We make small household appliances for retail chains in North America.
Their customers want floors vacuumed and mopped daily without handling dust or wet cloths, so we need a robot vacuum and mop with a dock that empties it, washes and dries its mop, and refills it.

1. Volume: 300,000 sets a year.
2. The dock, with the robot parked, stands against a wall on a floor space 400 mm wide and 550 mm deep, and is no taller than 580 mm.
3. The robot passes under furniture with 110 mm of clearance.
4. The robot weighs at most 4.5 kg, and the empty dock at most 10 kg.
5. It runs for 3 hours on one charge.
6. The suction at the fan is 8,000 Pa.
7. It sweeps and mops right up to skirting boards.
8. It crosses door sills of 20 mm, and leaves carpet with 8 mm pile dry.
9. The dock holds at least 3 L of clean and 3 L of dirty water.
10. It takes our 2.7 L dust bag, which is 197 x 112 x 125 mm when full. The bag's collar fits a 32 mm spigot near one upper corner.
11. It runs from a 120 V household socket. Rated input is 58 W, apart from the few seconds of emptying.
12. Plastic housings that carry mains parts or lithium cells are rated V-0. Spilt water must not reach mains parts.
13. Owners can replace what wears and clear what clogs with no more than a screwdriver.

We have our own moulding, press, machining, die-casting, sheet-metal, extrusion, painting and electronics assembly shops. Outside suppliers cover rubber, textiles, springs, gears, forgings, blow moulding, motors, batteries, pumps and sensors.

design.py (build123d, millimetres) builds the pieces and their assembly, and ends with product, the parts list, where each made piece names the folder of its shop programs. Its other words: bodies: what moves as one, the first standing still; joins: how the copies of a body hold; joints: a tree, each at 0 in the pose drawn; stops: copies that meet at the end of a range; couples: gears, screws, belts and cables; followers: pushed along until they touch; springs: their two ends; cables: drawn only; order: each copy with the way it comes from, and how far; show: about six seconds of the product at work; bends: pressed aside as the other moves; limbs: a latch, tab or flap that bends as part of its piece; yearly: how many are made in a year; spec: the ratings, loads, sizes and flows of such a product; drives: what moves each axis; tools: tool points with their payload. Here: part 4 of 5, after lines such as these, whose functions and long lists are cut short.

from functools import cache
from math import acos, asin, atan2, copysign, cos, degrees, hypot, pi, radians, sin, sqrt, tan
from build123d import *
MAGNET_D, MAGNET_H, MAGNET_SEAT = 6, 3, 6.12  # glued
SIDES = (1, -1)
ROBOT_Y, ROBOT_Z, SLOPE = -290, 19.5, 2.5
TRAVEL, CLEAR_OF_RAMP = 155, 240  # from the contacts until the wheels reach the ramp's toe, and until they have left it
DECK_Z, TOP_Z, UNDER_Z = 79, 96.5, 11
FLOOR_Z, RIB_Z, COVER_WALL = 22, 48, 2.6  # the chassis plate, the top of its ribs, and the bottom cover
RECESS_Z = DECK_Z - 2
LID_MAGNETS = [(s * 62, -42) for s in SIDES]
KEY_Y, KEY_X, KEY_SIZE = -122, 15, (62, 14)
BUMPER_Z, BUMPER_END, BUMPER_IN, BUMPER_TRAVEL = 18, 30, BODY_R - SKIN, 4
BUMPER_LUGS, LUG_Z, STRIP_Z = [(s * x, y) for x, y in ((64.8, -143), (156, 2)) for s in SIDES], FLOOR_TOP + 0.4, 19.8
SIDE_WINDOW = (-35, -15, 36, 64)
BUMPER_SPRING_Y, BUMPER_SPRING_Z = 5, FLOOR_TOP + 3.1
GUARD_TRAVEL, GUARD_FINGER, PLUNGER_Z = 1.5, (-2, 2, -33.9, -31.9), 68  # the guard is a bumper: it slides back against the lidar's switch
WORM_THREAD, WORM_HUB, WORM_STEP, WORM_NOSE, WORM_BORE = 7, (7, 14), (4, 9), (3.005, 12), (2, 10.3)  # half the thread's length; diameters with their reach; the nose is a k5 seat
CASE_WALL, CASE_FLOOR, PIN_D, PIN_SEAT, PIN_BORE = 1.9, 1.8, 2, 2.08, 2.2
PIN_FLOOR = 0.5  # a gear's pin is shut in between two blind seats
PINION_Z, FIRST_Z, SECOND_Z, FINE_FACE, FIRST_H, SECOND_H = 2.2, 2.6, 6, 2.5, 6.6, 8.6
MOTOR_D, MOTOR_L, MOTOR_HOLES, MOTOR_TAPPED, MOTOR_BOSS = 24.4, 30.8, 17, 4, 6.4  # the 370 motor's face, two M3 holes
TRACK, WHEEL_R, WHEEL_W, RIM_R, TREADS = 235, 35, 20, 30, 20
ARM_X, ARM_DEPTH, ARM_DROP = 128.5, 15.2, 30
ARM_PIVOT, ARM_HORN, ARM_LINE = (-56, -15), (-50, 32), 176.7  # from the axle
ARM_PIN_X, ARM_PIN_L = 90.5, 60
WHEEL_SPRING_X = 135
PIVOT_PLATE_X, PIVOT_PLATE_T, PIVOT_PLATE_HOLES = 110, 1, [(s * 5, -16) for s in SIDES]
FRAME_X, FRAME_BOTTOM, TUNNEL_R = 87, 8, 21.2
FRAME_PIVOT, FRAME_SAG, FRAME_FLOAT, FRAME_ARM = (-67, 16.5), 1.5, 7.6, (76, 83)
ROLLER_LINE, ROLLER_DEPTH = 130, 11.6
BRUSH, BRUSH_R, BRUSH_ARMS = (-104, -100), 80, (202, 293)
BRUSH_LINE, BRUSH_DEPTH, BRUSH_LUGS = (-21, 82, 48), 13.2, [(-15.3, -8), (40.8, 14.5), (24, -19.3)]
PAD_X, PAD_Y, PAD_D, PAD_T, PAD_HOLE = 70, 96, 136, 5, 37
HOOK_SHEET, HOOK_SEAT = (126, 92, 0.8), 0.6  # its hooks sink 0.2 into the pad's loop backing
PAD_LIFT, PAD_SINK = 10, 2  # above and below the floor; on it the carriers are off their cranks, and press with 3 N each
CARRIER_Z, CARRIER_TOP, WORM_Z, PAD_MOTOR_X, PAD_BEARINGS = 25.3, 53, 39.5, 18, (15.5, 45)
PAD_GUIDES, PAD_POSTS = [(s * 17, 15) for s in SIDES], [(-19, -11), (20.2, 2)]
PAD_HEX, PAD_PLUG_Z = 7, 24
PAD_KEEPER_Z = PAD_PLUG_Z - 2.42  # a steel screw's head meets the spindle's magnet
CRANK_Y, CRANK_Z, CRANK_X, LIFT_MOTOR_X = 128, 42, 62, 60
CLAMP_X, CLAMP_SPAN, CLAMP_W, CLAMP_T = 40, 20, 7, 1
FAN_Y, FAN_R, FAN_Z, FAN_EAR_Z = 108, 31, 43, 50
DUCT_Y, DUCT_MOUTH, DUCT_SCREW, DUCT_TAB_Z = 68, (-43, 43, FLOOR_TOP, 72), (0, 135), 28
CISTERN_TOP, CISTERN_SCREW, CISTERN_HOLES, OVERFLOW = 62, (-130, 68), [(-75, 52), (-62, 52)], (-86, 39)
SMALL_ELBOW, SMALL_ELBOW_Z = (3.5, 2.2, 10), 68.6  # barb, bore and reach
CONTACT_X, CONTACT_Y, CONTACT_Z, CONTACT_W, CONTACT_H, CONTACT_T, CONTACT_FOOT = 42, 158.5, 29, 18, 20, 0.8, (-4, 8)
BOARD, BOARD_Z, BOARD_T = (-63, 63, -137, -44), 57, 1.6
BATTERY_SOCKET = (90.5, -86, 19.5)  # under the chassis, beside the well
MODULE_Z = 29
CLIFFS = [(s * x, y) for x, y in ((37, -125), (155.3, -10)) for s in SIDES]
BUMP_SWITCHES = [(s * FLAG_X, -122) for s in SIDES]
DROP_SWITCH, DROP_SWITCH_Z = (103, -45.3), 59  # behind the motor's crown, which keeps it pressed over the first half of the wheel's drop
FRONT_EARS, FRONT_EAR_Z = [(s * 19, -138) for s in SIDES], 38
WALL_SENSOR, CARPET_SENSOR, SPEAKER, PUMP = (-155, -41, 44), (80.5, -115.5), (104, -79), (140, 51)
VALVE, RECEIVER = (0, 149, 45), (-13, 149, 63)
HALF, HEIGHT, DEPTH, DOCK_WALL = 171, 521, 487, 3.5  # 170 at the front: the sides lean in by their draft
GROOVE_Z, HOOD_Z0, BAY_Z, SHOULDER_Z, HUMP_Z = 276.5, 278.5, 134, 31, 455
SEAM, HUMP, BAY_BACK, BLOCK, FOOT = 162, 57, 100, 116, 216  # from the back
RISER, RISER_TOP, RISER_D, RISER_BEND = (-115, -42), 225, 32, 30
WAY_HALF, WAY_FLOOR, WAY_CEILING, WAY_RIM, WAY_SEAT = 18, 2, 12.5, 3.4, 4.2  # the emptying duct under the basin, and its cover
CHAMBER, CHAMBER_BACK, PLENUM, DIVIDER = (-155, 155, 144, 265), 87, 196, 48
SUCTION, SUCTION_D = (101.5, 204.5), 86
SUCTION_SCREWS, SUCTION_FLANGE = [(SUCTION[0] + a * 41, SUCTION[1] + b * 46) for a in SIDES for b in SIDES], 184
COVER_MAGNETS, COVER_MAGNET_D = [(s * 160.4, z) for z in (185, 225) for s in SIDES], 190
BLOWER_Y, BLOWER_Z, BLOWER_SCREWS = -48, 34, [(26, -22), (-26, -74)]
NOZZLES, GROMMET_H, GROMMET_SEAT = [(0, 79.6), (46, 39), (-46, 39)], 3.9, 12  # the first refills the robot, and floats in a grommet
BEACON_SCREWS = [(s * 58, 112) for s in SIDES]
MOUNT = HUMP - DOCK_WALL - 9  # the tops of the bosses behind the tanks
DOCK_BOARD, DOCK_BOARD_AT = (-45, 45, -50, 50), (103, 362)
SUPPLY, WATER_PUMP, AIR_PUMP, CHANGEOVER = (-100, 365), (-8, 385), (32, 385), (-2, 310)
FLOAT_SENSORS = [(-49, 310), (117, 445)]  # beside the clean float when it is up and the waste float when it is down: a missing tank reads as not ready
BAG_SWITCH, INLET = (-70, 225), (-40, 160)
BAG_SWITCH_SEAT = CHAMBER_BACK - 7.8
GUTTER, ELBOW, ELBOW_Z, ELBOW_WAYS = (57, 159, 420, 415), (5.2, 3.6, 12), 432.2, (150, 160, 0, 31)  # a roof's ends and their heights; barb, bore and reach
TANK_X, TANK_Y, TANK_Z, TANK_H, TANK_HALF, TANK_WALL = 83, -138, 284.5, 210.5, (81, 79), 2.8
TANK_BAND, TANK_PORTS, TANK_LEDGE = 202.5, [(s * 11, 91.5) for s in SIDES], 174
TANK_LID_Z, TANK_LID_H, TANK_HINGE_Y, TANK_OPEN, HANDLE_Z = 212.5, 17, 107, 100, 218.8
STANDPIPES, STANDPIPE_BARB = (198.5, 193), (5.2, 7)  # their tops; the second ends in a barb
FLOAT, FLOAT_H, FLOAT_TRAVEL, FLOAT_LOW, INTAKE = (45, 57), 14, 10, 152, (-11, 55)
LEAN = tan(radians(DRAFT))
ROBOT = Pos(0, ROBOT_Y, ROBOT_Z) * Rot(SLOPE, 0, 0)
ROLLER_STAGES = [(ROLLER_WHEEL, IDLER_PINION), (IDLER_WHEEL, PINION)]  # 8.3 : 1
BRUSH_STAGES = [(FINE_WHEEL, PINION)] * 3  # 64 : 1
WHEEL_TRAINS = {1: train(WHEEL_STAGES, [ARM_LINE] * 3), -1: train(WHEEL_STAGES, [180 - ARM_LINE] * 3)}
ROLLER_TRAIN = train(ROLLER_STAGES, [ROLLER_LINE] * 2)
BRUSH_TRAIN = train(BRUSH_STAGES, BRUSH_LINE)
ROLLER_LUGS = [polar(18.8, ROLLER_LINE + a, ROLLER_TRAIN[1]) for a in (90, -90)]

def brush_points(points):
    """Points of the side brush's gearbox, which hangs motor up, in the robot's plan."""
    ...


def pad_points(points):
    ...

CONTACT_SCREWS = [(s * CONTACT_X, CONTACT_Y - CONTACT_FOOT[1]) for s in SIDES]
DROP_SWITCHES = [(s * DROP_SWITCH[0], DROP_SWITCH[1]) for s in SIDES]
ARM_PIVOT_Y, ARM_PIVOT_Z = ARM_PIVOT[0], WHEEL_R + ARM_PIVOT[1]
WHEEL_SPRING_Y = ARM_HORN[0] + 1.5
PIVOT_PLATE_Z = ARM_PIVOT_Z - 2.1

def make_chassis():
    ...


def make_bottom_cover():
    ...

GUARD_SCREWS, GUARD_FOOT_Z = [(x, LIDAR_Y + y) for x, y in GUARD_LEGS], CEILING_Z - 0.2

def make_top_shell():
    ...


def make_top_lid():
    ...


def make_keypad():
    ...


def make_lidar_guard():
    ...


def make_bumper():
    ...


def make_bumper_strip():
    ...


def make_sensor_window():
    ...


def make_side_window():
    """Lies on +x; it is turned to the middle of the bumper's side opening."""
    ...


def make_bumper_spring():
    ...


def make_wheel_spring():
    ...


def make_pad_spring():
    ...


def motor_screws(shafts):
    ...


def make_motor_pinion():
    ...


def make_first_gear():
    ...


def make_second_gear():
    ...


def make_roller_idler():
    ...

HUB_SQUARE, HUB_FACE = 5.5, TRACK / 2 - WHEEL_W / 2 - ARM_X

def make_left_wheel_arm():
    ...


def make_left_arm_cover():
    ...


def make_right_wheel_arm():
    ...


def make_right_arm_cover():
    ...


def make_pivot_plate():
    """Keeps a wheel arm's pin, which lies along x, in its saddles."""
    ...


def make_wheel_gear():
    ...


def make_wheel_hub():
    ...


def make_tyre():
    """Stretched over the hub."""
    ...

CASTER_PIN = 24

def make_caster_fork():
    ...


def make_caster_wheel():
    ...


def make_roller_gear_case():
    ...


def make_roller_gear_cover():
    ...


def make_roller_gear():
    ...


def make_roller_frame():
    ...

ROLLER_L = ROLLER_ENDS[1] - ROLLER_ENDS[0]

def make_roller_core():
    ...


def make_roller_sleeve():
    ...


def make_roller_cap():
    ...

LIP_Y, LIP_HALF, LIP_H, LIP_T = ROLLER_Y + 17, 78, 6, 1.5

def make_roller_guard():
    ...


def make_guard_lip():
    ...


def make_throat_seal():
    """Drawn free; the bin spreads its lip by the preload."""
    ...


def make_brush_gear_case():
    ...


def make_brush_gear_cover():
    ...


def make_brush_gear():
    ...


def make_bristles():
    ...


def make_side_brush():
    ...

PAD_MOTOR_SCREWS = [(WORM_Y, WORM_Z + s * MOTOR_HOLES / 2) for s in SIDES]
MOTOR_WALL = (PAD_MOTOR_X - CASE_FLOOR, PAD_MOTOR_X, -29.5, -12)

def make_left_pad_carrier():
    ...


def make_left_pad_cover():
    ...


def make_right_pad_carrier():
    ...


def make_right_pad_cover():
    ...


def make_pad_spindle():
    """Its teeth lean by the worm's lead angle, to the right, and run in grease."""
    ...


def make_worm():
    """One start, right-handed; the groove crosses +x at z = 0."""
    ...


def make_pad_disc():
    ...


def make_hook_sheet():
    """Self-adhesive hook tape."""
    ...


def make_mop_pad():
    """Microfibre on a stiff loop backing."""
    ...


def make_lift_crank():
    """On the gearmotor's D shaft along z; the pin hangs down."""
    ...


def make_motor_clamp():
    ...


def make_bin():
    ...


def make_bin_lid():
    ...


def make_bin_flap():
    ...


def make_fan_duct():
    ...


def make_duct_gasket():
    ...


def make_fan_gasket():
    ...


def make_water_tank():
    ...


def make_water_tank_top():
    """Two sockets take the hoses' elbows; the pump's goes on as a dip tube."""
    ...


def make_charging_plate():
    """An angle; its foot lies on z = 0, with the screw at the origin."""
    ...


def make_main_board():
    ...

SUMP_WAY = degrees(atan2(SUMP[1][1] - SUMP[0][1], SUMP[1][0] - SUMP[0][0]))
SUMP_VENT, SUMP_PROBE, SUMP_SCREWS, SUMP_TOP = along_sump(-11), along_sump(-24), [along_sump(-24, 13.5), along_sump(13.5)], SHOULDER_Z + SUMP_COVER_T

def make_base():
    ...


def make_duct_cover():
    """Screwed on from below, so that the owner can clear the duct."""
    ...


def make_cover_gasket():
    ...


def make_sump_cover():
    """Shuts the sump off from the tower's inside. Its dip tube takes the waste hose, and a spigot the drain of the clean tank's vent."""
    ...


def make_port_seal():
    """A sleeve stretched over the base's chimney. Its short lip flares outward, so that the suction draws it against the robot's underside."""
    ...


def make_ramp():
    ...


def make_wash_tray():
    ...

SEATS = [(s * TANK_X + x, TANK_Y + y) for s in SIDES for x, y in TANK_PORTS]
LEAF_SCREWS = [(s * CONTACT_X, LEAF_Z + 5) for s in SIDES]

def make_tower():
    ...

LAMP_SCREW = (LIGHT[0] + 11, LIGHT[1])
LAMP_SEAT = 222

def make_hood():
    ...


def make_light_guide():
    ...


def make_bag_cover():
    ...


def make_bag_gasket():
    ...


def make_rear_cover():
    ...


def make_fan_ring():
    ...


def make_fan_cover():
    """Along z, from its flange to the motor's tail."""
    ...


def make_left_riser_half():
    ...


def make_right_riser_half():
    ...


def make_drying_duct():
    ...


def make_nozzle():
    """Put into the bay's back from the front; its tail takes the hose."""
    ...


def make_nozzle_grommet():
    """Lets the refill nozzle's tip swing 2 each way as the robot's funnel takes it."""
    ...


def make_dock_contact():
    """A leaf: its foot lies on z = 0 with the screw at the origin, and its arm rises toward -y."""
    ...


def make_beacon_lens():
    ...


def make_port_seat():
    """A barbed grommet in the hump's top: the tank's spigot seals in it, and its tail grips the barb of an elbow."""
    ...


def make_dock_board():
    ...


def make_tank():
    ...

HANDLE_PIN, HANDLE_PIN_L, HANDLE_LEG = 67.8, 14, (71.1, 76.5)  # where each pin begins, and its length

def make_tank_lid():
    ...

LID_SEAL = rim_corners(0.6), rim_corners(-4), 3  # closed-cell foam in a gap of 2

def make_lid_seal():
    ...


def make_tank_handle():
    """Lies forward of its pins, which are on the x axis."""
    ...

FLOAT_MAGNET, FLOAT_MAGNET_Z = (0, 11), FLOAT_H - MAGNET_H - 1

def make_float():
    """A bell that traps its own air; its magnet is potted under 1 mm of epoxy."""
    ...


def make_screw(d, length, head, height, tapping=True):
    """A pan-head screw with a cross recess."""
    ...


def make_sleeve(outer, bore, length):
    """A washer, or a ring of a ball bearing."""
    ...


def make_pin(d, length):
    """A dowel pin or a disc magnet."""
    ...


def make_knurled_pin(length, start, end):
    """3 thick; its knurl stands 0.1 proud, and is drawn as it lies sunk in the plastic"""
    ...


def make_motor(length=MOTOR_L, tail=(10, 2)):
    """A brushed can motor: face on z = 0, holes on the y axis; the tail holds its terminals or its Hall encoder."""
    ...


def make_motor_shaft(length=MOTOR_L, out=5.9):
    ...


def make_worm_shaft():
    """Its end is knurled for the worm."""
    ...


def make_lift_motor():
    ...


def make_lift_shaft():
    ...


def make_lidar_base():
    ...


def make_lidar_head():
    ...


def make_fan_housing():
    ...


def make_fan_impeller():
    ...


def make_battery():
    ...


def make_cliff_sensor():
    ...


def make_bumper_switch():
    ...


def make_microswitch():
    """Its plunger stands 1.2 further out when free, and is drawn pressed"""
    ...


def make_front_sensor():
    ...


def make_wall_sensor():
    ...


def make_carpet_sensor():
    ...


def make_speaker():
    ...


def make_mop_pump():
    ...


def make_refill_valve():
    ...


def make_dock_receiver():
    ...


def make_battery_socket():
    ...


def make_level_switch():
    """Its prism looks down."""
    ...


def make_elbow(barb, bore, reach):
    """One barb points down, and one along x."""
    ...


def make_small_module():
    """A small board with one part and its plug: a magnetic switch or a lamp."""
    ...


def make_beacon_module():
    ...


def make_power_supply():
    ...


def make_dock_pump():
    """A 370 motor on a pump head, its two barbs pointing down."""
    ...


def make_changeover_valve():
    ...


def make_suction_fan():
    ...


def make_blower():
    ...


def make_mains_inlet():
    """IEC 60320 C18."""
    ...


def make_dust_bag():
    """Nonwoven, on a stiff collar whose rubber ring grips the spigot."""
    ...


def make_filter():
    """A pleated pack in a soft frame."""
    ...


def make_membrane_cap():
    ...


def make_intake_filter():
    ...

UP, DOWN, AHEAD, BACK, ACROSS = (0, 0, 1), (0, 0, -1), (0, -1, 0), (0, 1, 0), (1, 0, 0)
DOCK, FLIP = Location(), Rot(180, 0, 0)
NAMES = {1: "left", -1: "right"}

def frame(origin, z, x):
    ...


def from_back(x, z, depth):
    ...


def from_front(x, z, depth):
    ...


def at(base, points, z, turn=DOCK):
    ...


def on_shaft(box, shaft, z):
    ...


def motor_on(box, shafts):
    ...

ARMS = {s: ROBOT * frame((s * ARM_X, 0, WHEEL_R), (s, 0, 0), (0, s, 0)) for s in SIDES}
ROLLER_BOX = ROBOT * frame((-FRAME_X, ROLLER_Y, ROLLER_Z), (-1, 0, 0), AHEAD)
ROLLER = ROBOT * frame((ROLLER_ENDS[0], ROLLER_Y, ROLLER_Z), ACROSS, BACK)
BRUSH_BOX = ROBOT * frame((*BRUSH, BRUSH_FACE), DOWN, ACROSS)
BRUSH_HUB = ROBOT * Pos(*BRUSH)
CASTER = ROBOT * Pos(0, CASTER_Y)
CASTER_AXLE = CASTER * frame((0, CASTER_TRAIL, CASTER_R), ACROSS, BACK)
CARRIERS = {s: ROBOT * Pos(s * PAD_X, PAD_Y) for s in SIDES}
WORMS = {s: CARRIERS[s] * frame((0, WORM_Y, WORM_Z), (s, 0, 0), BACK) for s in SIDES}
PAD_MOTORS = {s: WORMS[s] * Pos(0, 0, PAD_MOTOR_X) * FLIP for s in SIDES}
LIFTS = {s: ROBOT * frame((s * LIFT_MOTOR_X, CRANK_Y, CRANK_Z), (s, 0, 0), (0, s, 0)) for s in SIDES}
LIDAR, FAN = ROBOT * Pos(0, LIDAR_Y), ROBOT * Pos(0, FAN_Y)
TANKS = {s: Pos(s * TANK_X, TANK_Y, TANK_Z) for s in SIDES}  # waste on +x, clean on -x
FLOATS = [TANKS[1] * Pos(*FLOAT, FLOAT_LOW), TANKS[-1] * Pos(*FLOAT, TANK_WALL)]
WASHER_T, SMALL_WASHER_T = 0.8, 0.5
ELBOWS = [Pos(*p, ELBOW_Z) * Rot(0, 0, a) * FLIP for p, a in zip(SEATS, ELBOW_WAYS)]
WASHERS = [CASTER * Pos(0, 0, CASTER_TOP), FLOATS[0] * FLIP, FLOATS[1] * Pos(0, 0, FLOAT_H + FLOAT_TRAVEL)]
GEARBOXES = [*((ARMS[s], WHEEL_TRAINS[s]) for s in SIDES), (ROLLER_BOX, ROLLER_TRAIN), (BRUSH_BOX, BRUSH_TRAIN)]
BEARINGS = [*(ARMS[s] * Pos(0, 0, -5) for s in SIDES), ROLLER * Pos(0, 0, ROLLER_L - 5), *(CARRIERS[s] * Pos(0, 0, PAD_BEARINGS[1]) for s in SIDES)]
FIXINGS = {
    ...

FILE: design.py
    "Keeper screw": {f"{NAMES[s]} keeper": [CARRIERS[s] * Pos(0, 0, PAD_KEEPER_Z)] for s in SIDES},
    "Long small screw": {"strip": at(ROBOT, BUMPER_LUGS, STRIP_Z, FLIP), "brush case": at(ROBOT, brush_points(BRUSH_LUGS), FLOOR_Z, FLIP)},
    "Case screw": {"roller case": at(ROLLER_BOX, ROLLER_LUGS, ROLLER_DEPTH + CASE_FLOOR)},
    "Motor screw": {
        **{f"{key} motor": at(box, motor_screws(shafts), CASE_FLOOR) for key, (box, shafts) in zip(("left wheel", "right wheel", "roller", "brush"), GEARBOXES)},
        **{f"{NAMES[s]} pad motor": [CARRIERS[s] * frame((s * (MOTOR_WALL[0] + (z - WORM_Z) * LEAN), y, z), (-s, 0, 0), BACK) for y, z in PAD_MOTOR_SCREWS] for s in SIDES},
    },
    "Magnet": {
        "lid magnets": at(ROBOT, LID_MAGNETS, RECESS_Z - MAGNET_H),
        "shell magnets": at(ROBOT, LID_MAGNETS, 73.9 - MAGNET_H),
        **{f"{NAMES[s]} spindle magnet": [CARRIERS[s] * Pos(0, 0, PAD_PLUG_Z)] for s in SIDES},
        "tower magnets": [from_back(*p, COVER_MAGNET_D) for p in COVER_MAGNETS],
        "cover magnets": [from_front(*p, COVER_MAGNET_D + 0.1) for p in COVER_MAGNETS],
        **{f"{key} magnet": [place * Pos(*FLOAT_MAGNET, FLOAT_MAGNET_Z)] for key, place in zip(("waste", "clean"), FLOATS)},
    },
}


def fixings(kind):
    return [place for places in FIXINGS[kind].values() for place in places]


def held(*keys):
    """The names of the screws or magnets that hold these things."""
    names = {}
    for kind, groups in FIXINGS.items():
        for number, key in enumerate((key for key, places in groups.items() for _ in places), 1):
            names.setdefault(key, []).append(f"{kind}-{number}")
    return [name for key in keys for name in names[key]]


if __name__ == "__main__":
    assembly = Compound(children=[
        DOCK * make_base(),  # Base-1
        DOCK * make_duct_cover(),  # Duct cover-1
        Pos(0, 0, WAY_FLOOR) * make_cover_gasket(),  # Cover gasket-1
        DOCK * make_sump_cover(),  # Sump cover-1
        Pos(*SUMP_SCREWS[0], SUMP_TOP) * Rot(0, 0, SUMP_WAY) * make_level_switch(),  # Level switch-1
        Pos(0, ROBOT_Y, ROBOT_Z) * make_port_seal(),  # Port seal-1
        DOCK * make_ramp(),  # Ramp-1
        DOCK * make_wash_tray(),  # Wash tray-1
        DOCK * make_tower(),  # Tower-1
        DOCK * make_hood(),  # Hood-1
        DOCK * make_light_guide(),  # Light guide-1
        DOCK * make_bag_cover(),  # Bag cover-1
        from_front(0, 0, FOOT - 0.9) * make_bag_gasket(),  # Bag gasket-1
        DOCK * make_dust_bag(),  # Dust bag-1
        DOCK * make_rear_cover(),  # Rear cover-1
        from_front(*INLET, 8) * make_mains_inlet(),  # Mains inlet-1
        from_back(*SUCTION, PLENUM - DOCK_WALL - 3) * make_suction_fan(),  # Emptying fan-1
        from_back(*SUCTION, PLENUM - DOCK_WALL) * make_fan_ring(),  # Fan ring-1
        from_front(*SUCTION, PLENUM - DOCK_WALL - 56) * make_fan_ring(),  # Fan ring-2
        from_back(*SUCTION, SUCTION_FLANGE) * make_fan_cover(),  # Fan cover-1
        Pos(RISER[0], 0, 0) * make_left_riser_half(),  # Left riser half-1
        Pos(RISER[0], 0, 0) * make_right_riser_half(),  # Right riser half-1
        Pos(0, BLOWER_Y, BLOWER_Z) * make_blower(),  # Drying blower-1
        DOCK * make_drying_duct(),  # Drying duct-1
        *[from_front(*p, BLOCK + proud) * make_nozzle() for p, proud in zip(NOZZLES, (GROMMET_H, 0, 0))],  # Nozzle
        from_front(*NOZZLES[0], BLOCK) * make_nozzle_grommet(),  # Nozzle grommet-1
        *[from_front(*p, BLOCK) * make_dock_contact() for p in LEAF_SCREWS],  # Dock contact
        DOCK * make_beacon_lens(),  # Beacon lens-1
        from_back(0, BEACON_SCREWS[0][1], BAY_BACK - DOCK_WALL - 7) * make_beacon_module(),  # Homing beacon-1
        *[Pos(x, y, HUMP_Z + 0.2 + y * LEAN) * make_port_seat() for x, y in SEATS],  # Port seat
        *[place * make_elbow(*ELBOW) for place in ELBOWS],  # Hose elbow
        from_back(*DOCK_BOARD_AT, MOUNT) * make_dock_board(),  # Dock board-1
        from_back(*SUPPLY, MOUNT) * make_power_supply(),  # Power supply-1
        from_back(*WATER_PUMP, MOUNT) * make_dock_pump(),  # Water pump-1
        from_back(*AIR_PUMP, MOUNT) * make_dock_pump(),  # Vacuum pump-1
        from_back(*CHANGEOVER, MOUNT) * make_changeover_valve(),  # Changeover valve-1
        *[from_back(*p, HUMP - DOCK_WALL - 4.6) * make_small_module() for p in FLOAT_SENSORS],  # Float sensor
        from_back(*LAMP_SCREW, LAMP_SEAT) * Rot(0, 0, 180) * make_small_module(),  # Status lamp-1
        *[TANKS[s] * make_tank() for s in SIDES],  # Tank
        *[TANKS[s] * make_tank_lid() for s in SIDES],  # Tank lid
        *[TANKS[s] * Pos(0, 0, TANK_LID_Z - LID_SEAL[2]) * make_lid_seal() for s in SIDES],  # Lid seal
        *[TANKS[s] * Pos(0, 0, HANDLE_Z) * make_tank_handle() for s in SIDES],  # Tank handle
        *[TANKS[s] * frame((-12, TANK_HINGE_Y, TANK_LID_Z), ACROSS, BACK) * make_knurled_pin(24, 19, 23.6) for s in SIDES],  # Hinge pin
        *[TANKS[s] * frame((k * HANDLE_PIN, 0, HANDLE_Z), (k, 0, 0), BACK) * make_knurled_pin(HANDLE_PIN_L, 9.6, 13.6) for s in SIDES for k in SIDES],  # Handle pin
        *[place * make_float() for place in FLOATS],  # Float
        TANKS[-1] * Pos(*INTAKE, TANK_WALL) * make_intake_filter(),  # Intake filter-1
        *[TANKS[s] * Pos(*TANK_PORTS[k], STANDPIPES[k]) * make_membrane_cap() for s, k in ((1, 1), (-1, 0))],  # Membrane cap

        ROBOT * make_chassis(),  # Chassis-1
        ROBOT * make_bottom_cover(),  # Bottom cover-1
        ROBOT * make_top_shell(),  # Top shell-1
        ROBOT * make_top_lid(),  # Top lid-1
        ROBOT * make_keypad(),  # Keypad-1
        LIDAR * make_lidar_guard(),  # Lidar guard-1
        LIDAR * make_lidar_base(),  # Lidar base-1
        LIDAR * make_lidar_head(),  # Lidar head-1
        LIDAR * frame((0, GUARD_FINGER[3] - 0.05, PLUNGER_Z), BACK, ACROSS) * make_pin(3, 8),  # Lidar plunger-1
        ROBOT * make_bumper(),  # Bumper-1
        ROBOT * make_bumper_strip(),  # Bumper strip-1
        ROBOT * make_sensor_window(),  # Sensor window-1
        ROBOT * Rot(0, 0, 180 + degrees(asin(-sum(SIDE_WINDOW[:2]) / 2 / BUMPER_IN))) * make_side_window(),  # Side window-1
        *[ROBOT * frame((x, BUMPER_SPRING_Y, BUMPER_SPRING_Z), BACK, ACROSS) * make_bumper_spring() for x, _ in BUMPER_LUGS[2:]],  # Bumper spring

        ARMS[1] * make_left_wheel_arm(),  # Left wheel arm-1
        ARMS[-1] * make_right_wheel_arm(),  # Right wheel arm-1
        ARMS[1] * make_left_arm_cover(),  # Left arm cover-1
        ARMS[-1] * make_right_arm_cover(),  # Right arm cover-1
        *[ARMS[s] * Pos(s * ARM_PIVOT[0], ARM_PIVOT[1], ARM_PIN_X - ARM_X) * make_pin(4, ARM_PIN_L) for s in SIDES],  # Arm pin
        *[ROBOT * Pos(s * PIVOT_PLATE_X, ARM_PIVOT_Y, PIVOT_PLATE_Z - PIVOT_PLATE_T) * make_pivot_plate() for s in SIDES],  # Pivot plate
        *[motor_on(*box) * make_motor(tail=(16, 3.5)) for box in GEARBOXES[:2]],  # Wheel motor
        *[motor_on(*box) * make_motor_shaft() for box in GEARBOXES[:2]],  # Wheel motor shaft
        *[on_shaft(box, shafts[-1], PINION_Z) * make_motor_pinion() for box, shafts in GEARBOXES],  # Motor pinion
        *[on_shaft(ARMS[s], WHEEL_TRAINS[s][2], FIRST_Z) * make_first_gear() for s in SIDES],  # First gear
        *[on_shaft(ARMS[s], WHEEL_TRAINS[s][1], SECOND_Z) * make_second_gear() for s in SIDES],  # Second gear
        *[place * make_pin(PIN_D, 16) for s in SIDES for place in at(ARMS[s], WHEEL_TRAINS[s][1:3], PIN_FLOOR)],  # Wheel gear pin
        *[ARMS[s] * make_wheel_gear() for s in SIDES],  # Wheel gear
        *[ARMS[s] * make_wheel_hub() for s in SIDES],  # Wheel hub
        *[ARMS[s] * Pos(0, 0, HUB_FACE) * make_tyre() for s in SIDES],  # Tyre
        *[ROBOT * frame((s * WHEEL_SPRING_X, WHEEL_SPRING_Y, WHEEL_R + ARM_HORN[1]), BACK, ACROSS) * make_wheel_spring() for s in SIDES],  # Wheel spring
        *[place * make_sleeve(16, 11, 5) for place in BEARINGS],  # Bearing outer ring
        *[place * make_sleeve(10.6, 8, 5) for place in BEARINGS],  # Bearing inner ring
        CASTER * make_caster_fork(),  # Caster fork-1
        CASTER_AXLE * make_caster_wheel(),  # Caster wheel-1
        CASTER_AXLE * Pos(0, 0, -CASTER_PIN / 2) * make_knurled_pin(CASTER_PIN, 21.4, 23.6),  # Caster pin-1

        ROBOT * make_roller_frame(),  # Roller frame-1
        ROLLER_BOX * make_roller_gear_case(),  # Roller gear case-1
        ROLLER_BOX * make_roller_gear_cover(),  # Roller gear cover-1
        motor_on(*GEARBOXES[2]) * make_motor(),  # Roller motor-1
        motor_on(*GEARBOXES[2]) * make_motor_shaft(),  # Roller motor shaft-1
        on_shaft(ROLLER_BOX, ROLLER_TRAIN[1], FIRST_Z) * make_roller_idler(),  # Roller idler-1
        on_shaft(ROLLER_BOX, ROLLER_TRAIN[1], PIN_FLOOR) * make_pin(PIN_D, 12),  # Idler pin-1
        ROLLER_BOX * make_roller_gear(),  # Roller gear-1
        ROLLER * make_roller_core(),  # Roller core-1
        ROLLER * make_roller_sleeve(),  # Roller sleeve-1
        ROLLER * Pos(0, 0, ROLLER_L) * make_roller_cap(),  # Roller cap-1
        ROBOT * make_roller_guard(),  # Roller guard-1
        ROBOT * frame((0, LIP_Y + LIP_T, 0.2), AHEAD, ACROSS) * make_guard_lip(),  # Guard lip-1
        ROBOT * make_throat_seal(),  # Throat seal-1

        BRUSH_BOX * make_brush_gear_case(),  # Brush gear case-1
        BRUSH_BOX * make_brush_gear_cover(),  # Brush gear cover-1
        motor_on(*GEARBOXES[3]) * make_motor(18.5),  # Brush motor-1
        motor_on(*GEARBOXES[3]) * make_motor_shaft(18.5),  # Brush motor shaft-1
        *[on_shaft(BRUSH_BOX, BRUSH_TRAIN[k], z) * make_first_gear() for k, z in ((2, FIRST_Z), (1, SECOND_Z))],  # First gear
        *[place * make_pin(PIN_D, 14) for place in at(BRUSH_BOX, BRUSH_TRAIN[1:3], PIN_FLOOR)],  # Brush gear pin
        BRUSH_BOX * make_brush_gear(),  # Brush gear-1
        BRUSH_HUB * make_side_brush(),  # Side brush-1
        *[BRUSH_HUB * Rot(0, 0, a) * make_bristles() for a in BRUSH_ARMS],  # Bristles

        CARRIERS[1] * make_left_pad_carrier(),  # Left pad carrier-1
        CARRIERS[-1] * make_right_pad_carrier(),  # Right pad carrier-1
        CARRIERS[1] * make_left_pad_cover(),  # Left pad cover-1
        CARRIERS[-1] * make_right_pad_cover(),  # Right pad cover-1
        *[PAD_MOTORS[s] * make_motor() for s in SIDES],  # Pad motor
        *[PAD_MOTORS[s] * make_worm_shaft() for s in SIDES],  # Pad motor shaft
        *[WORMS[s] * make_worm() for s in SIDES],  # Worm
        *[WORMS[s] * Pos(0, 0, -WORM_NOSE[1]) * make_sleeve(7, 5.2, 3) for s in SIDES],  # Worm outer ring
        *[WORMS[s] * Pos(0, 0, -WORM_NOSE[1]) * make_sleeve(4.8, 3, 3) for s in SIDES],  # Worm inner ring
        *[CARRIERS[s] * make_pad_spindle() for s in SIDES],  # Pad spindle
        *[CARRIERS[s] * Pos(0, 0, PAD_BEARINGS[0]) * make_sleeve(21, 15.4, 5) for s in SIDES],  # Spindle outer ring
        *[CARRIERS[s] * Pos(0, 0, PAD_BEARINGS[0]) * make_sleeve(15, 12, 5) for s in SIDES],  # Spindle inner ring
        *[CARRIERS[s] * make_pad_disc() for s in SIDES],  # Pad disc
        *[CARRIERS[s] * Pos(0, 0, PAD_T - PAD_SINK + HOOK_SEAT - HOOK_SHEET[2]) * make_hook_sheet() for s in SIDES],  # Hook sheet
        *[CARRIERS[s] * Pos(0, 0, -PAD_SINK) * make_mop_pad() for s in SIDES],  # Mop pad
        *[place * make_pin(4, 55) for place in at(ROBOT, pad_points(PAD_GUIDES), 20.5)],  # Guide pin
        *[place * make_pad_spring() for place in at(ROBOT, pad_points(PAD_GUIDES), CARRIER_TOP)],  # Pad spring
        *[LIFTS[s] * make_lift_motor() for s in SIDES],  # Lift motor
        *[LIFTS[s] * make_lift_shaft() for s in SIDES],  # Lift motor shaft
        *[LIFTS[s] * Pos(0, 0, CRANK_X - LIFT_MOTOR_X) * make_lift_crank() for s in SIDES],  # Lift crank
        *[ROBOT * Pos(s * CLAMP_X, CRANK_Y, CRANK_Z + 5) * make_motor_clamp() for s in SIDES],  # Motor clamp

        ROBOT * make_bin(),  # Bin-1
        ROBOT * make_bin_lid(),  # Bin lid-1
        ROBOT * make_bin_flap(),  # Bin flap-1
        ROBOT * make_filter(),  # Filter-1
        ROBOT * make_fan_duct(),  # Fan duct-1
        ROBOT * from_front(0, 0, -DUCT_Y) * make_duct_gasket(),  # Duct gasket-1
        FAN * Pos(0, 0, FAN_Z - 2.55) * make_fan_gasket(),  # Fan gasket-1
        FAN * make_fan_housing(),  # Fan housing-1
        FAN * make_fan_impeller(),  # Fan impeller-1
        ROBOT * make_water_tank(),  # Water tank-1
        ROBOT * make_water_tank_top(),  # Water tank top-1
        *[place * make_elbow(*SMALL_ELBOW) for place in at(ROBOT, CISTERN_HOLES, SMALL_ELBOW_Z, Rot(0, 0, 90))],  # Small elbow
        ROBOT * Pos(*PUMP, MODULE_Z) * make_mop_pump(),  # Mop pump-1
        ROBOT * Pos(*VALVE) * make_refill_valve(),  # Refill valve-1

        ROBOT * make_battery(),  # Battery-1
        ROBOT * Pos(*BATTERY_SOCKET) * FLIP * make_battery_socket(),  # Battery socket-1
        ROBOT * Pos(0, 0, BOARD_Z) * make_main_board(),  # Main board-1
        *[place * make_charging_plate() for place in at(ROBOT, CONTACT_SCREWS, CONTACT_Z)],  # Charging plate
        *[place * make_cliff_sensor() for place in at(ROBOT, CLIFFS, MODULE_Z)],  # Cliff sensor
        *[place * make_bumper_switch() for place in at(ROBOT, BUMP_SWITCHES, MODULE_Z)],  # Bumper switch
        *[ROBOT * Pos(*p, DROP_SWITCH_Z) * Rot(0, 0, a) * make_microswitch() for p, a in zip(DROP_SWITCHES, (0, 180))],  # Microswitch
        from_back(*BAG_SWITCH, BAG_SWITCH_SEAT) * Rot(0, 0, 180) * make_microswitch(),  # Microswitch-3
        ROBOT * Pos(0, FRONT_EARS[0][1], FRONT_EAR_Z) * make_front_sensor(),  # Obstacle sensor-1
        ROBOT * Pos(*WALL_SENSOR) * make_wall_sensor(),  # Wall sensor-1
        ROBOT * Pos(*CARPET_SENSOR, MODULE_Z) * make_carpet_sensor(),  # Carpet sensor-1
        ROBOT * Pos(*SPEAKER, MODULE_Z) * make_speaker(),  # Speaker-1
        ROBOT * Pos(*RECEIVER) * make_dock_receiver(),  # Dock receiver-1

        *[place * make_screw(2.9, 9.5, 5.5, 2.4) for place in fixings("Screw")],  # Screw
        *[place * make_screw(2.9, 9.5, 5.5, 2.4) for place in fixings("Keeper screw")],  # Keeper screw
        *[place * make_screw(2.2, 6.5, 4.2, 1.83) for place in fixings("Small screw")],  # Small screw
        *[place * make_screw(2.2, 9.5, 4.2, 1.83) for place in fixings("Long small screw")],  # Long small screw
        *[place * make_screw(2.2, 19, 4.2, 1.83) for place in fixings("Case screw")],  # Case screw
        *[place * make_screw(3, 5, 5.6, 2.4, False) for place in fixings("Motor screw")],  # Motor screw
        *[place * make_pin(MAGNET_D, MAGNET_H) for place in fixings("Magnet")],  # Magnet
        *[place * make_sleeve(9, 4.3, WASHER_T) for place in WASHERS],  # Washer
        *[place * make_sleeve(6, 2.7, SMALL_WASHER_T) for place in at(ROBOT, GUARD_SCREWS, GUARD_FOOT_Z, FLIP)],  # Small washer
    ])


# ======================================================================== the product
def point(base, x=0, y=0, z=0):
    return [round(v, 3) for v in (base * Pos(x, y, z)).position]


def way(base, direction=UP):
    return [round(v, 6) for v in (base * Pos(*direction)).position - base.position]


def copies(name, *numbers):
    return [f"{name}-{n}" for n in numbers]


def first(*names):
    return [f"{name}-1" for name in names]


def made(material, finish, *names, **more):
    return {name: {"folder": name.lower().replace(" ", "_"), "material": material, "finish": finish, **more} for name in names}


def unit(what, finish, grams, **more):
    return {"bought": what, "finish": finish, "grams": grams, **more}


def motor(name, what, grams, shaft=1):
    tapped = [{"male": False, "d": 3, "pitch": 0.5, "from": [0, s * MOTOR_HOLES / 2, 0], "to": [0, s * MOTOR_HOLES / 2, -MOTOR_TAPPED]} for s in SIDES]
    return {name: unit(what, "zinc steel", grams - shaft, threads=tapped), f"{name} shaft": unit(what, "steel", shaft)}


def hinge(name, on, base, x=0, y=0, z=0, axis=UP, **more):
    return {"name": name, "type": "hinge", "on": on, "moves": name, "at": point(base, x, y, z), "axis": way(base, axis), **more}


def slide(name, on, base, x, y, z, axis, stroke, **more):
    return {**hinge(name, on, base, x, y, z, axis), "type": "slide", "range": [0, stroke], **more}


def meshes(joints, gears, stages):
    """The couples of a spur train, from its output to its motor."""
    return [{"follows": joints[k + 1], "drive": joints[k], "ratio": -wheel[1] / pinion[1], "between": [gears[k + 1], gears[k]]} for k, (wheel, pinion) in enumerate(stages)]


def put(names, base=DOCK, direction=UP, travel=100):
    return {"put": [names] if isinstance(names, str) else names, "from": way(base, direction), "travel": travel}


def one_by_one(names, *how):
    return [put(name, *how) for name in names]


def group(name, start, *steps):
    return {"group": name, "steps": [{"put": [start] if isinstance(start, str) else start}, *steps]}


def bearing(n, name="Bearing"):
    return [f"{name} outer ring-{n}", f"{name} inner ring-{n}"]


BLACK, MATT, GREY, WHITE, RUBBER, DARK_GLASS = "#28282a plastic", "#333335 plastic", "#77797c plastic", "#eeeae0 plastic", "black rubber", "#101012 plastic"
pieces = {
    **made("ABS", BLACK, "Base", "Duct cover", "Sump cover", "Ramp", "Hood", "Bag cover", "Bumper strip", "Wheel hub", "Left wheel arm", "Right wheel arm"),
    **made("ABS V0", BLACK, "Tower", "Rear cover", "Fan cover", "Chassis", "Bottom cover"),  # round the mains and the cells
    **made("ABS", MATT, "Top shell", "Top lid", "Bumper", "Tank", "Tank lid", "Wash tray", "Fan duct", "Drying duct", "Nozzle"),
    **made("ABS", GREY, "Roller frame", "Roller guard", "Roller core", "Pad disc", "Float"),
    **made("PA6", GREY, "Roller gear case", "Roller gear cover", "Brush gear case", "Brush gear cover"),
    **made("PC-ABS", MATT, "Lidar guard", "Tank handle"),
    **made("PC", DARK_GLASS, "Sensor window", "Side window", "Beacon lens"),
    **made("PC", "white plastic", "Light guide"),
    **made("PC", "clear", "Bin", "Bin lid"),
    **made("PP", WHITE, "Left riser half", "Right riser half", "Water tank", "Water tank top"),
    **made("PA6", BLACK, "Caster fork", "Left arm cover", "Right arm cover", "Left pad carrier", "Right pad carrier", "Left pad cover", "Right pad cover"),
    **made("PA6", WHITE, "Motor pinion", "Second gear", "Pad spindle"),
    **made("acetal (POM)", WHITE, "First gear", "Wheel gear", "Roller idler", "Roller gear", "Brush gear"),
    **made("zinc", "zinc steel", "Lift crank"),
    **made("acetal (POM)", MATT, "Caster wheel", "Roller cap"),
    **made("TPE", RUBBER, "Tyre", "Side brush", "Keypad"),
    **made("TPE", "#c8401e plastic", "Roller sleeve"),
    **made("silicone", RUBBER, "Port seal", "Port seat", "Nozzle grommet", "Throat seal", "Bin flap"),
    **made("rubber NBR", RUBBER, "Guard lip"),
    **made("rubber EPDM", RUBBER, "Fan ring"),
    **made("foam", "black foam", "Bag gasket", "Cover gasket", "Duct gasket", "Fan gasket", "Lid seal"),
    **made("fabric", "#a9adb2 fabric", "Mop pad"),
    **made("fabric", "black fabric", "Hook sheet"),
    **made("brass C360", "brass", "Worm"),
    **made("brass C260", "nickel", "Charging plate"),
    **made("phosphor bronze", "nickel", "Dock contact", flexible=True),
    **made("galvanised steel DX51D", "zinc steel", "Motor clamp", "Pivot plate"),
    **made("stainless steel 304", "stainless steel", "Bumper spring", "Pad spring"),
    **made("spring steel", "steel", "Wheel spring"),
    **made("FR4", "green", "Main board", "Dock board"),
    **motor("Wheel motor", "DC motor RS-370 14.4 V 7 W with Hall encoder, knurled shaft", 62),
    **motor("Roller motor", "DC motor RS-370 14.4 V 12 W, knurled shaft", 58),
    **motor("Brush motor", "DC motor RF-310 14.4 V 2 W, knurled shaft", 32, 0.5),
    **motor("Pad motor", "DC motor RS-370 14.4 V 8 W, long knurled shaft", 58),
    "Lift motor": unit("N20 gear motor 12 V 298:1 40 rpm", "zinc steel", 9),
    "Lift motor shaft": unit("N20 gear motor 12 V 298:1 40 rpm", "steel", 1),
    **{f"Lidar {part}": unit("360 degree lidar unit 5 V 2 W with belt motor and sprung bump switch 1.5 N", finish, grams) for part, finish, grams in (("base", BLACK, 115), ("head", DARK_GLASS, 45), ("plunger", GREY, 0.1))},
    "Fan housing": unit("brushless suction fan motor 14.4 V 45 W 8000 Pa with driver and grommets", BLACK, 125),
    "Fan impeller": unit("brushless suction fan motor 14.4 V 45 W 8000 Pa with driver and grommets", GREY, 25),
    "Battery": unit("Li-ion battery pack 14.4 V 5200 mAh with protection board and thermistor", "blue plastic", 400),
    "Battery socket": unit("latching 3-way plug and socket 8.5 A with a fixing ear and lead", BLACK, 5),
    "Filter": unit("pleated air filter E11", WHITE, 16),
    "Bristles": unit("nylon bristle tuft", GREY, 0.3, flexible=True),
    "Mop pump": unit("twin-tube peristaltic micro pump 12 V 1 W", GREY, 32),
    "Refill valve": unit("duckbill non-return fitting with a lip-sealed socket for a 4 mm nozzle", BLACK, 3),
    "Cliff sensor": unit("infrared cliff sensor module", DARK_GLASS, 3),
    "Bumper switch": unit("slotted optical switch, gap 6", BLACK, 1.5),
    "Microswitch": unit("microswitch 30 V 0.1 A, stroke 2", BLACK, 1.5),
    "Obstacle sensor": unit("structured light obstacle sensor module 5 V", BLACK, 18),
    "Wall sensor": unit("infrared distance sensor module", DARK_GLASS, 4),
    "Carpet sensor": unit("ultrasonic carpet sensor module", GREY, 5),
    "Speaker": unit("speaker 8 ohm 1 W", BLACK, 9),
    "Dock receiver": unit("infrared receiver and emitter module", DARK_GLASS, 2),
    "Emptying fan": unit("double-insulated vacuum fan motor 120 V 650 W with thermal cut-out", "zinc steel", 1050),
    "Drying blower": unit("radial blower 20 V 4 W", BLACK, 60),
    "Power supply": unit("enclosed power supply 120 V to 20 V 58 W with fuse and switched fan outlet", BLACK, 280),
    "Water pump": unit("peristaltic pump 20 V 5 W 400 mL/min", GREY, 110),
    "Vacuum pump": unit("diaphragm air pump 20 V 5 W with 10 kPa relief valve", GREY, 85),
    "Changeover valve": unit("3-way solenoid valve 20 V 2 W", BLACK, 45),
    "Mains inlet": unit("IEC C18 inlet 120 V 10 A, two poles", BLACK, 12),
    "Homing beacon": unit("infrared beacon and receiver module 5 V 0.4 W", "green", 14),
    "Float sensor": unit("magnetoresistive switch module 3.3 V 0.7 mT", "green", 1),
    "Level switch": unit("optical liquid level switch 3.3 V", "clear", 3),
    "Hose elbow": unit("barbed elbow for 4.5 mm hose", WHITE, 0.6, material="PP"),
    "Small elbow": unit("barbed elbow for 3 mm hose", WHITE, 0.25, material="PP"),
    "Status lamp": unit("white LED module 5 V 0.1 W", "green", 1),
    "Dust bag": unit("dust bag 2.7 L with collar", "white fabric", 35),
    "Intake filter": unit("weighted mesh intake filter", GREY, 6),
    "Membrane cap": unit("push-on cap with a water-repellent membrane, for a 7 mm pipe", WHITE, 0.4, material="silicone"),
    **{name: unit(f"knurled pin 3 x {length}, stainless A2", "stainless steel", round(0.055 * length, 1), material="stainless steel 304") for name, length in (("Hinge pin", 24), ("Handle pin", HANDLE_PIN_L), ("Caster pin", CASTER_PIN))},
    **{f"Bearing {part} ring": unit("ball bearing 688-2RS 8 x 16 x 5, sealed", "steel", grams) for part, grams in (("outer", 2.5), ("inner", 1.3))},
    **{f"Spindle {part} ring": unit("ball bearing 6801-2RS 12 x 21 x 5, sealed, stainless", "stainless steel", grams) for part, grams in (("outer", 4), ("inner", 2))},
    **{f"Worm {part} ring": unit("ball bearing 683-2Z 3 x 7 x 3, shielded", "steel", grams) for part, grams in (("outer", 0.3), ("inner", 0.15))},
    **{name: {"bought": what, "material": "stainless steel 304", "finish": "stainless steel"} for name, what in (("Screw", "TAPPING 2.9x9.5"), ("Washer", "ISO7089 M4"))},  # some stand in water
    **{name: {"bought": what} for name, what in {
        "Keeper screw": "TAPPING 2.9x9.5", "Small screw": "TAPPING 2.2x6.5", "Long small screw": "TAPPING 2.2x9.5", "Case screw": "TAPPING 2.2x19", "Motor screw": "ISO7045 M3x5",  # with thread locker
        "Small washer": "ISO7089 M2.5", "Magnet": "MAGNET 6x3", "Arm pin": "ISO2338 4x60", "Guide pin": "ISO2338 4x55", "Wheel gear pin": "ISO2338 2x16", "Brush gear pin": "ISO2338 2x14", "Idler pin": "ISO2338 2x12"}.items()},
}

LIFTED = {"left lift": 180, "right lift": 180}
OUT = {**LIFTED, "travel": CLEAR_OF_RAMP}
bodies = {
    "dock": ["Base-1"],
    "travel": [*first("Chassis", "Bottom cover", "Top shell", "Keypad", "Lidar base", "Brush gear case", "Brush gear cover", "Brush motor", "Fan duct", "Duct gasket", "Fan gasket", "Fan housing",
                      "Water tank", "Water tank top", "Mop pump", "Refill valve", "Battery", "Battery socket", "Main board", "Obstacle sensor", "Wall sensor", "Carpet sensor", "Speaker", "Dock receiver"),
               *(copy for name in ("Brush gear pin", "Lift motor", "Motor clamp", "Charging plate", "Bumper switch", "Microswitch", "Bumper spring", "Wheel spring", "Pivot plate", "Small elbow") for copy in copies(name, 1, 2)),
               *(copy for name in ("Guide pin", "Pad spring", "Cliff sensor") for copy in copies(name, 1, 2, 3, 4)),
               *held("shell", "bottom", "board", "water tank", "fan", "modules", "receiver", "plates", "clamps", "duct", "lidar", "pivot plates", "battery socket", "brush case", "brush motor", "shell magnets")],
    "bumper": [*first("Bumper", "Bumper strip", "Sensor window", "Side window"), *held("strip")],
    "lidar plunger": ["Lidar plunger-1"],
    "turret": ["Lidar guard-1", *copies("Small washer", 1, 2), *held("guard")],
    "top lid": ["Top lid-1", *held("lid magnets")],
    "bin": first("Bin", "Bin lid", "Bin flap", "Filter"),
    "lidar": ["Lidar head-1"],
    "fan": ["Fan impeller-1"],
    "caster swivel": [*first("Caster fork", "Caster pin", "Washer"), *held("caster")],
    "caster wheel": ["Caster wheel-1"],
    "roller float": [*first("Roller frame", "Roller gear case", "Roller gear cover", "Roller motor", "Idler pin", "Roller cap", "Roller guard", "Guard lip", "Throat seal"), "Bearing inner ring-3", *held("roller case", "roller motor")],
    "roller": [*first("Roller gear", "Roller core", "Roller sleeve"), "Bearing outer ring-3"],
    "roller idler": ["Roller idler-1"],
    "roller rotor": ["Roller motor shaft-1", "Motor pinion-3"],
    "side brush": [*first("Brush gear", "Side brush"), *copies("Bristles", 1, 2), *held("brush")],
    "brush second": ["First gear-4"],
    "brush first": ["First gear-3"],
    "brush rotor": ["Brush motor shaft-1", "Motor pinion-4"],
    "bag cover": [*first("Bag cover", "Bag gasket"), *held("cover magnets")],
    "dust bag": ["Dust bag-1"],
}
ROLLER_JOINTS, BRUSH_JOINTS = ["roller", "roller idler", "roller rotor"], ["side brush", "brush second", "brush first", "brush rotor"]
joints = [
    slide("travel", "dock", ROBOT, 0, 0, 0, AHEAD, CLEAR_OF_RAMP, lifts_off=True, comes_out=True, after=LIFTED),  # it rolls on its wheels, climbs the chocks and steers
    slide("bumper", "travel", ROBOT, *BUMPER_LUGS[0], FLOOR_Z + 1, BACK, BUMPER_TRAVEL),  # it also swivels on its rear lugs, by BUMPER_SWAY at the nose
    slide("turret", "travel", ROBOT, *GUARD_SCREWS[0], RECESS_Z - 1, BACK, GUARD_TRAVEL),
    slide("lidar plunger", "travel", LIDAR, 0, -26, PLUNGER_Z, BACK, GUARD_TRAVEL),
    slide("top lid", "travel", ROBOT, *LID_MAGNETS[0], RECESS_Z - 1, UP, 60, comes_out=True, after=OUT, holds_by="hand"),  # two pairs of magnets hold it shut
    slide("bin", "travel", ROBOT, 16, 40, 50, UP, 56, comes_out=True, after={**OUT, "top lid": 60}, holds_by="hand"),  # it stands in its well, under the lid
    hinge("lidar", "travel", LIDAR, z=72),
    hinge("fan", "travel", FAN, z=FAN_Z + 25),
    hinge("caster swivel", "travel", CASTER, z=32),
    hinge("caster wheel", "caster swivel", CASTER_AXLE),
    hinge("roller float", "travel", ROBOT, FRAME_X - 2, *FRAME_PIVOT, ACROSS, range=[-FRAME_SAG, FRAME_FLOAT], holds_by="load", lifted=True, after=OUT),  # the floor carries it
    *(hinge(name, "roller float", ROLLER_BOX, *shaft[:2], 1) for name, shaft in zip(ROLLER_JOINTS, ROLLER_TRAIN)),
    *(hinge(name, "travel", BRUSH_BOX, *shaft[:2], z) for name, shaft, z in zip(BRUSH_JOINTS, BRUSH_TRAIN, (16, 9, 5, 0))),
    slide("bag cover", "dock", DOCK, 0, -FOOT, 205, AHEAD, 140, comes_out=True),  # four pairs of magnets hold it on its gasket
    slide("dust bag", "dock", DOCK, RISER[0], -CHAMBER_BACK - 3, RISER_TOP, AHEAD, 135, comes_out=True, after={"bag cover": 140}, holds_by=first("Dust bag", "Tower")),
]
couples = [*meshes(ROLLER_JOINTS, ["Roller gear-1", "Roller idler-1", "Motor pinion-3"], ROLLER_STAGES),
           *meshes(BRUSH_JOINTS, ["Brush gear-1", "First gear-4", "First gear-3", "Motor pinion-4"], BRUSH_STAGES)]
drives = [
    {"joint": "roller", "by": first("Roller motor", "Roller motor shaft"), "rated": 0.06, "peak": 0.15, "speed": 7800},
    {"joint": "side brush", "by": first("Brush motor", "Brush motor shaft"), "rated": 0.04, "peak": 0.2, "speed": 1200},
    {"joint": "lidar", "by": first("Lidar base", "Lidar head"), "rated": 0.003, "peak": 0.012, "speed": 1800},
    {"joint": "fan", "by": first("Fan housing", "Fan impeller"), "rated": 0.008, "peak": 0.016, "speed": 252000},
]
stops = [
    *({"joint": "bumper", "at": end, "between": first("Bumper strip", "Chassis")} for end in (0, BUMPER_TRAVEL)),
    *({"joint": "turret", "at": end, "between": first("Lidar guard", "Top shell")} for end in (0, GUARD_TRAVEL)),
    {"joint": "roller float", "at": -FRAME_SAG, "between": first("Roller frame", "Bottom cover")},
    {"joint": "roller float", "at": FRAME_FLOAT, "between": first("Roller frame", "Chassis")},
]
joins = [
    *([*first(a, b), how] for a, b, how in (
        ("Cover gasket", "Duct cover", "glue"), ("Nozzle grommet", "Tower", "snap"), ("Nozzle", "Nozzle grommet", "press"), ("Port seal", "Base", "press"), ("Ramp", "Base", "press"), ("Wash tray", "Base", "rests"), ("Light guide", "Hood", "glue"), ("Bag gasket", "Bag cover", "glue"),
        ("Left riser half", "Right riser half", "weld"), ("Drying duct", "Drying blower", "press"), ("Beacon lens", "Tower", "glue"), ("Keypad", "Top shell", "press"),
        ("Sensor window", "Bumper", "glue"), ("Side window", "Bumper", "glue"), ("Caster pin", "Caster fork", "press"), ("Roller sleeve", "Roller core", "overmould"),
        ("Roller guard", "Roller frame", "snap"), ("Guard lip", "Roller guard", "glue"), ("Throat seal", "Roller frame", "press"), ("Bin lid", "Bin", "weld"), ("Bin flap", "Bin", "snap"), ("Filter", "Bin", "press"),
        ("Duct gasket", "Fan duct", "glue"), ("Fan gasket", "Fan duct", "glue"), ("Water tank top", "Water tank", "weld"))),
    *([copy, "Tower-1", "glue"] for copy in copies("Nozzle", 2, 3)),
    *([f"Hose elbow-{n}", f"Port seat-{n}", "press"] for n in (1, 2, 3, 4)),
    *([copy, "Water tank top-1", "press"] for copy in copies("Small elbow", 1, 2)),
    *([copy, "Tower-1", "snap"] for copy in copies("Port seat", 1, 2, 3, 4)),
    *([ring_, "Emptying fan-1", "press"] for ring_ in copies("Fan ring", 1, 2)),
    *([copy, owner, "glue"] for key, owner in (("tower magnets", "Tower-1"), ("lid magnets", "Top lid-1"), ("shell magnets", "Top shell-1"), ("cover magnets", "Bag cover-1")) for copy in held(key)),
    *([copy, "Chassis-1", "press"] for copy in copies("Guide pin", 1, 2, 3, 4)),
    *(["Side brush-1", copy, "overmould"] for copy in copies("Bristles", 1, 2)),
    ["Motor pinion-3", "Roller motor shaft-1", "press"], ["Motor pinion-4", "Brush motor shaft-1", "press"], ["Intake filter-1", "Tank-2", "rests"],
    ["Bearing outer ring-3", "Roller core-1", "press"], ["Bearing inner ring-3", "Roller cap-1", "press"],
]
limbs = [{"name": f"{name} key", "of": "Keypad-1", "box": [[min(s * 0.5, s * 25), KEY_Y - 5, BOARD_Z], [max(s * 0.5, s * 25), KEY_Y + 5, DECK_Z + 1]],
          "at": point(ROBOT, s * 25, KEY_Y, DECK_Z), "axis": way(ROBOT, (0, -s, 0)), "range": [0, 3.6]} for s, name in zip(SIDES, ("home", "start"))]
followers = [{"joint": "lidar plunger", "between": first("Lidar plunger", "Lidar guard"), "toward": -1}]  # by the spring of its switch
springs, modules, tanks = [], [], []
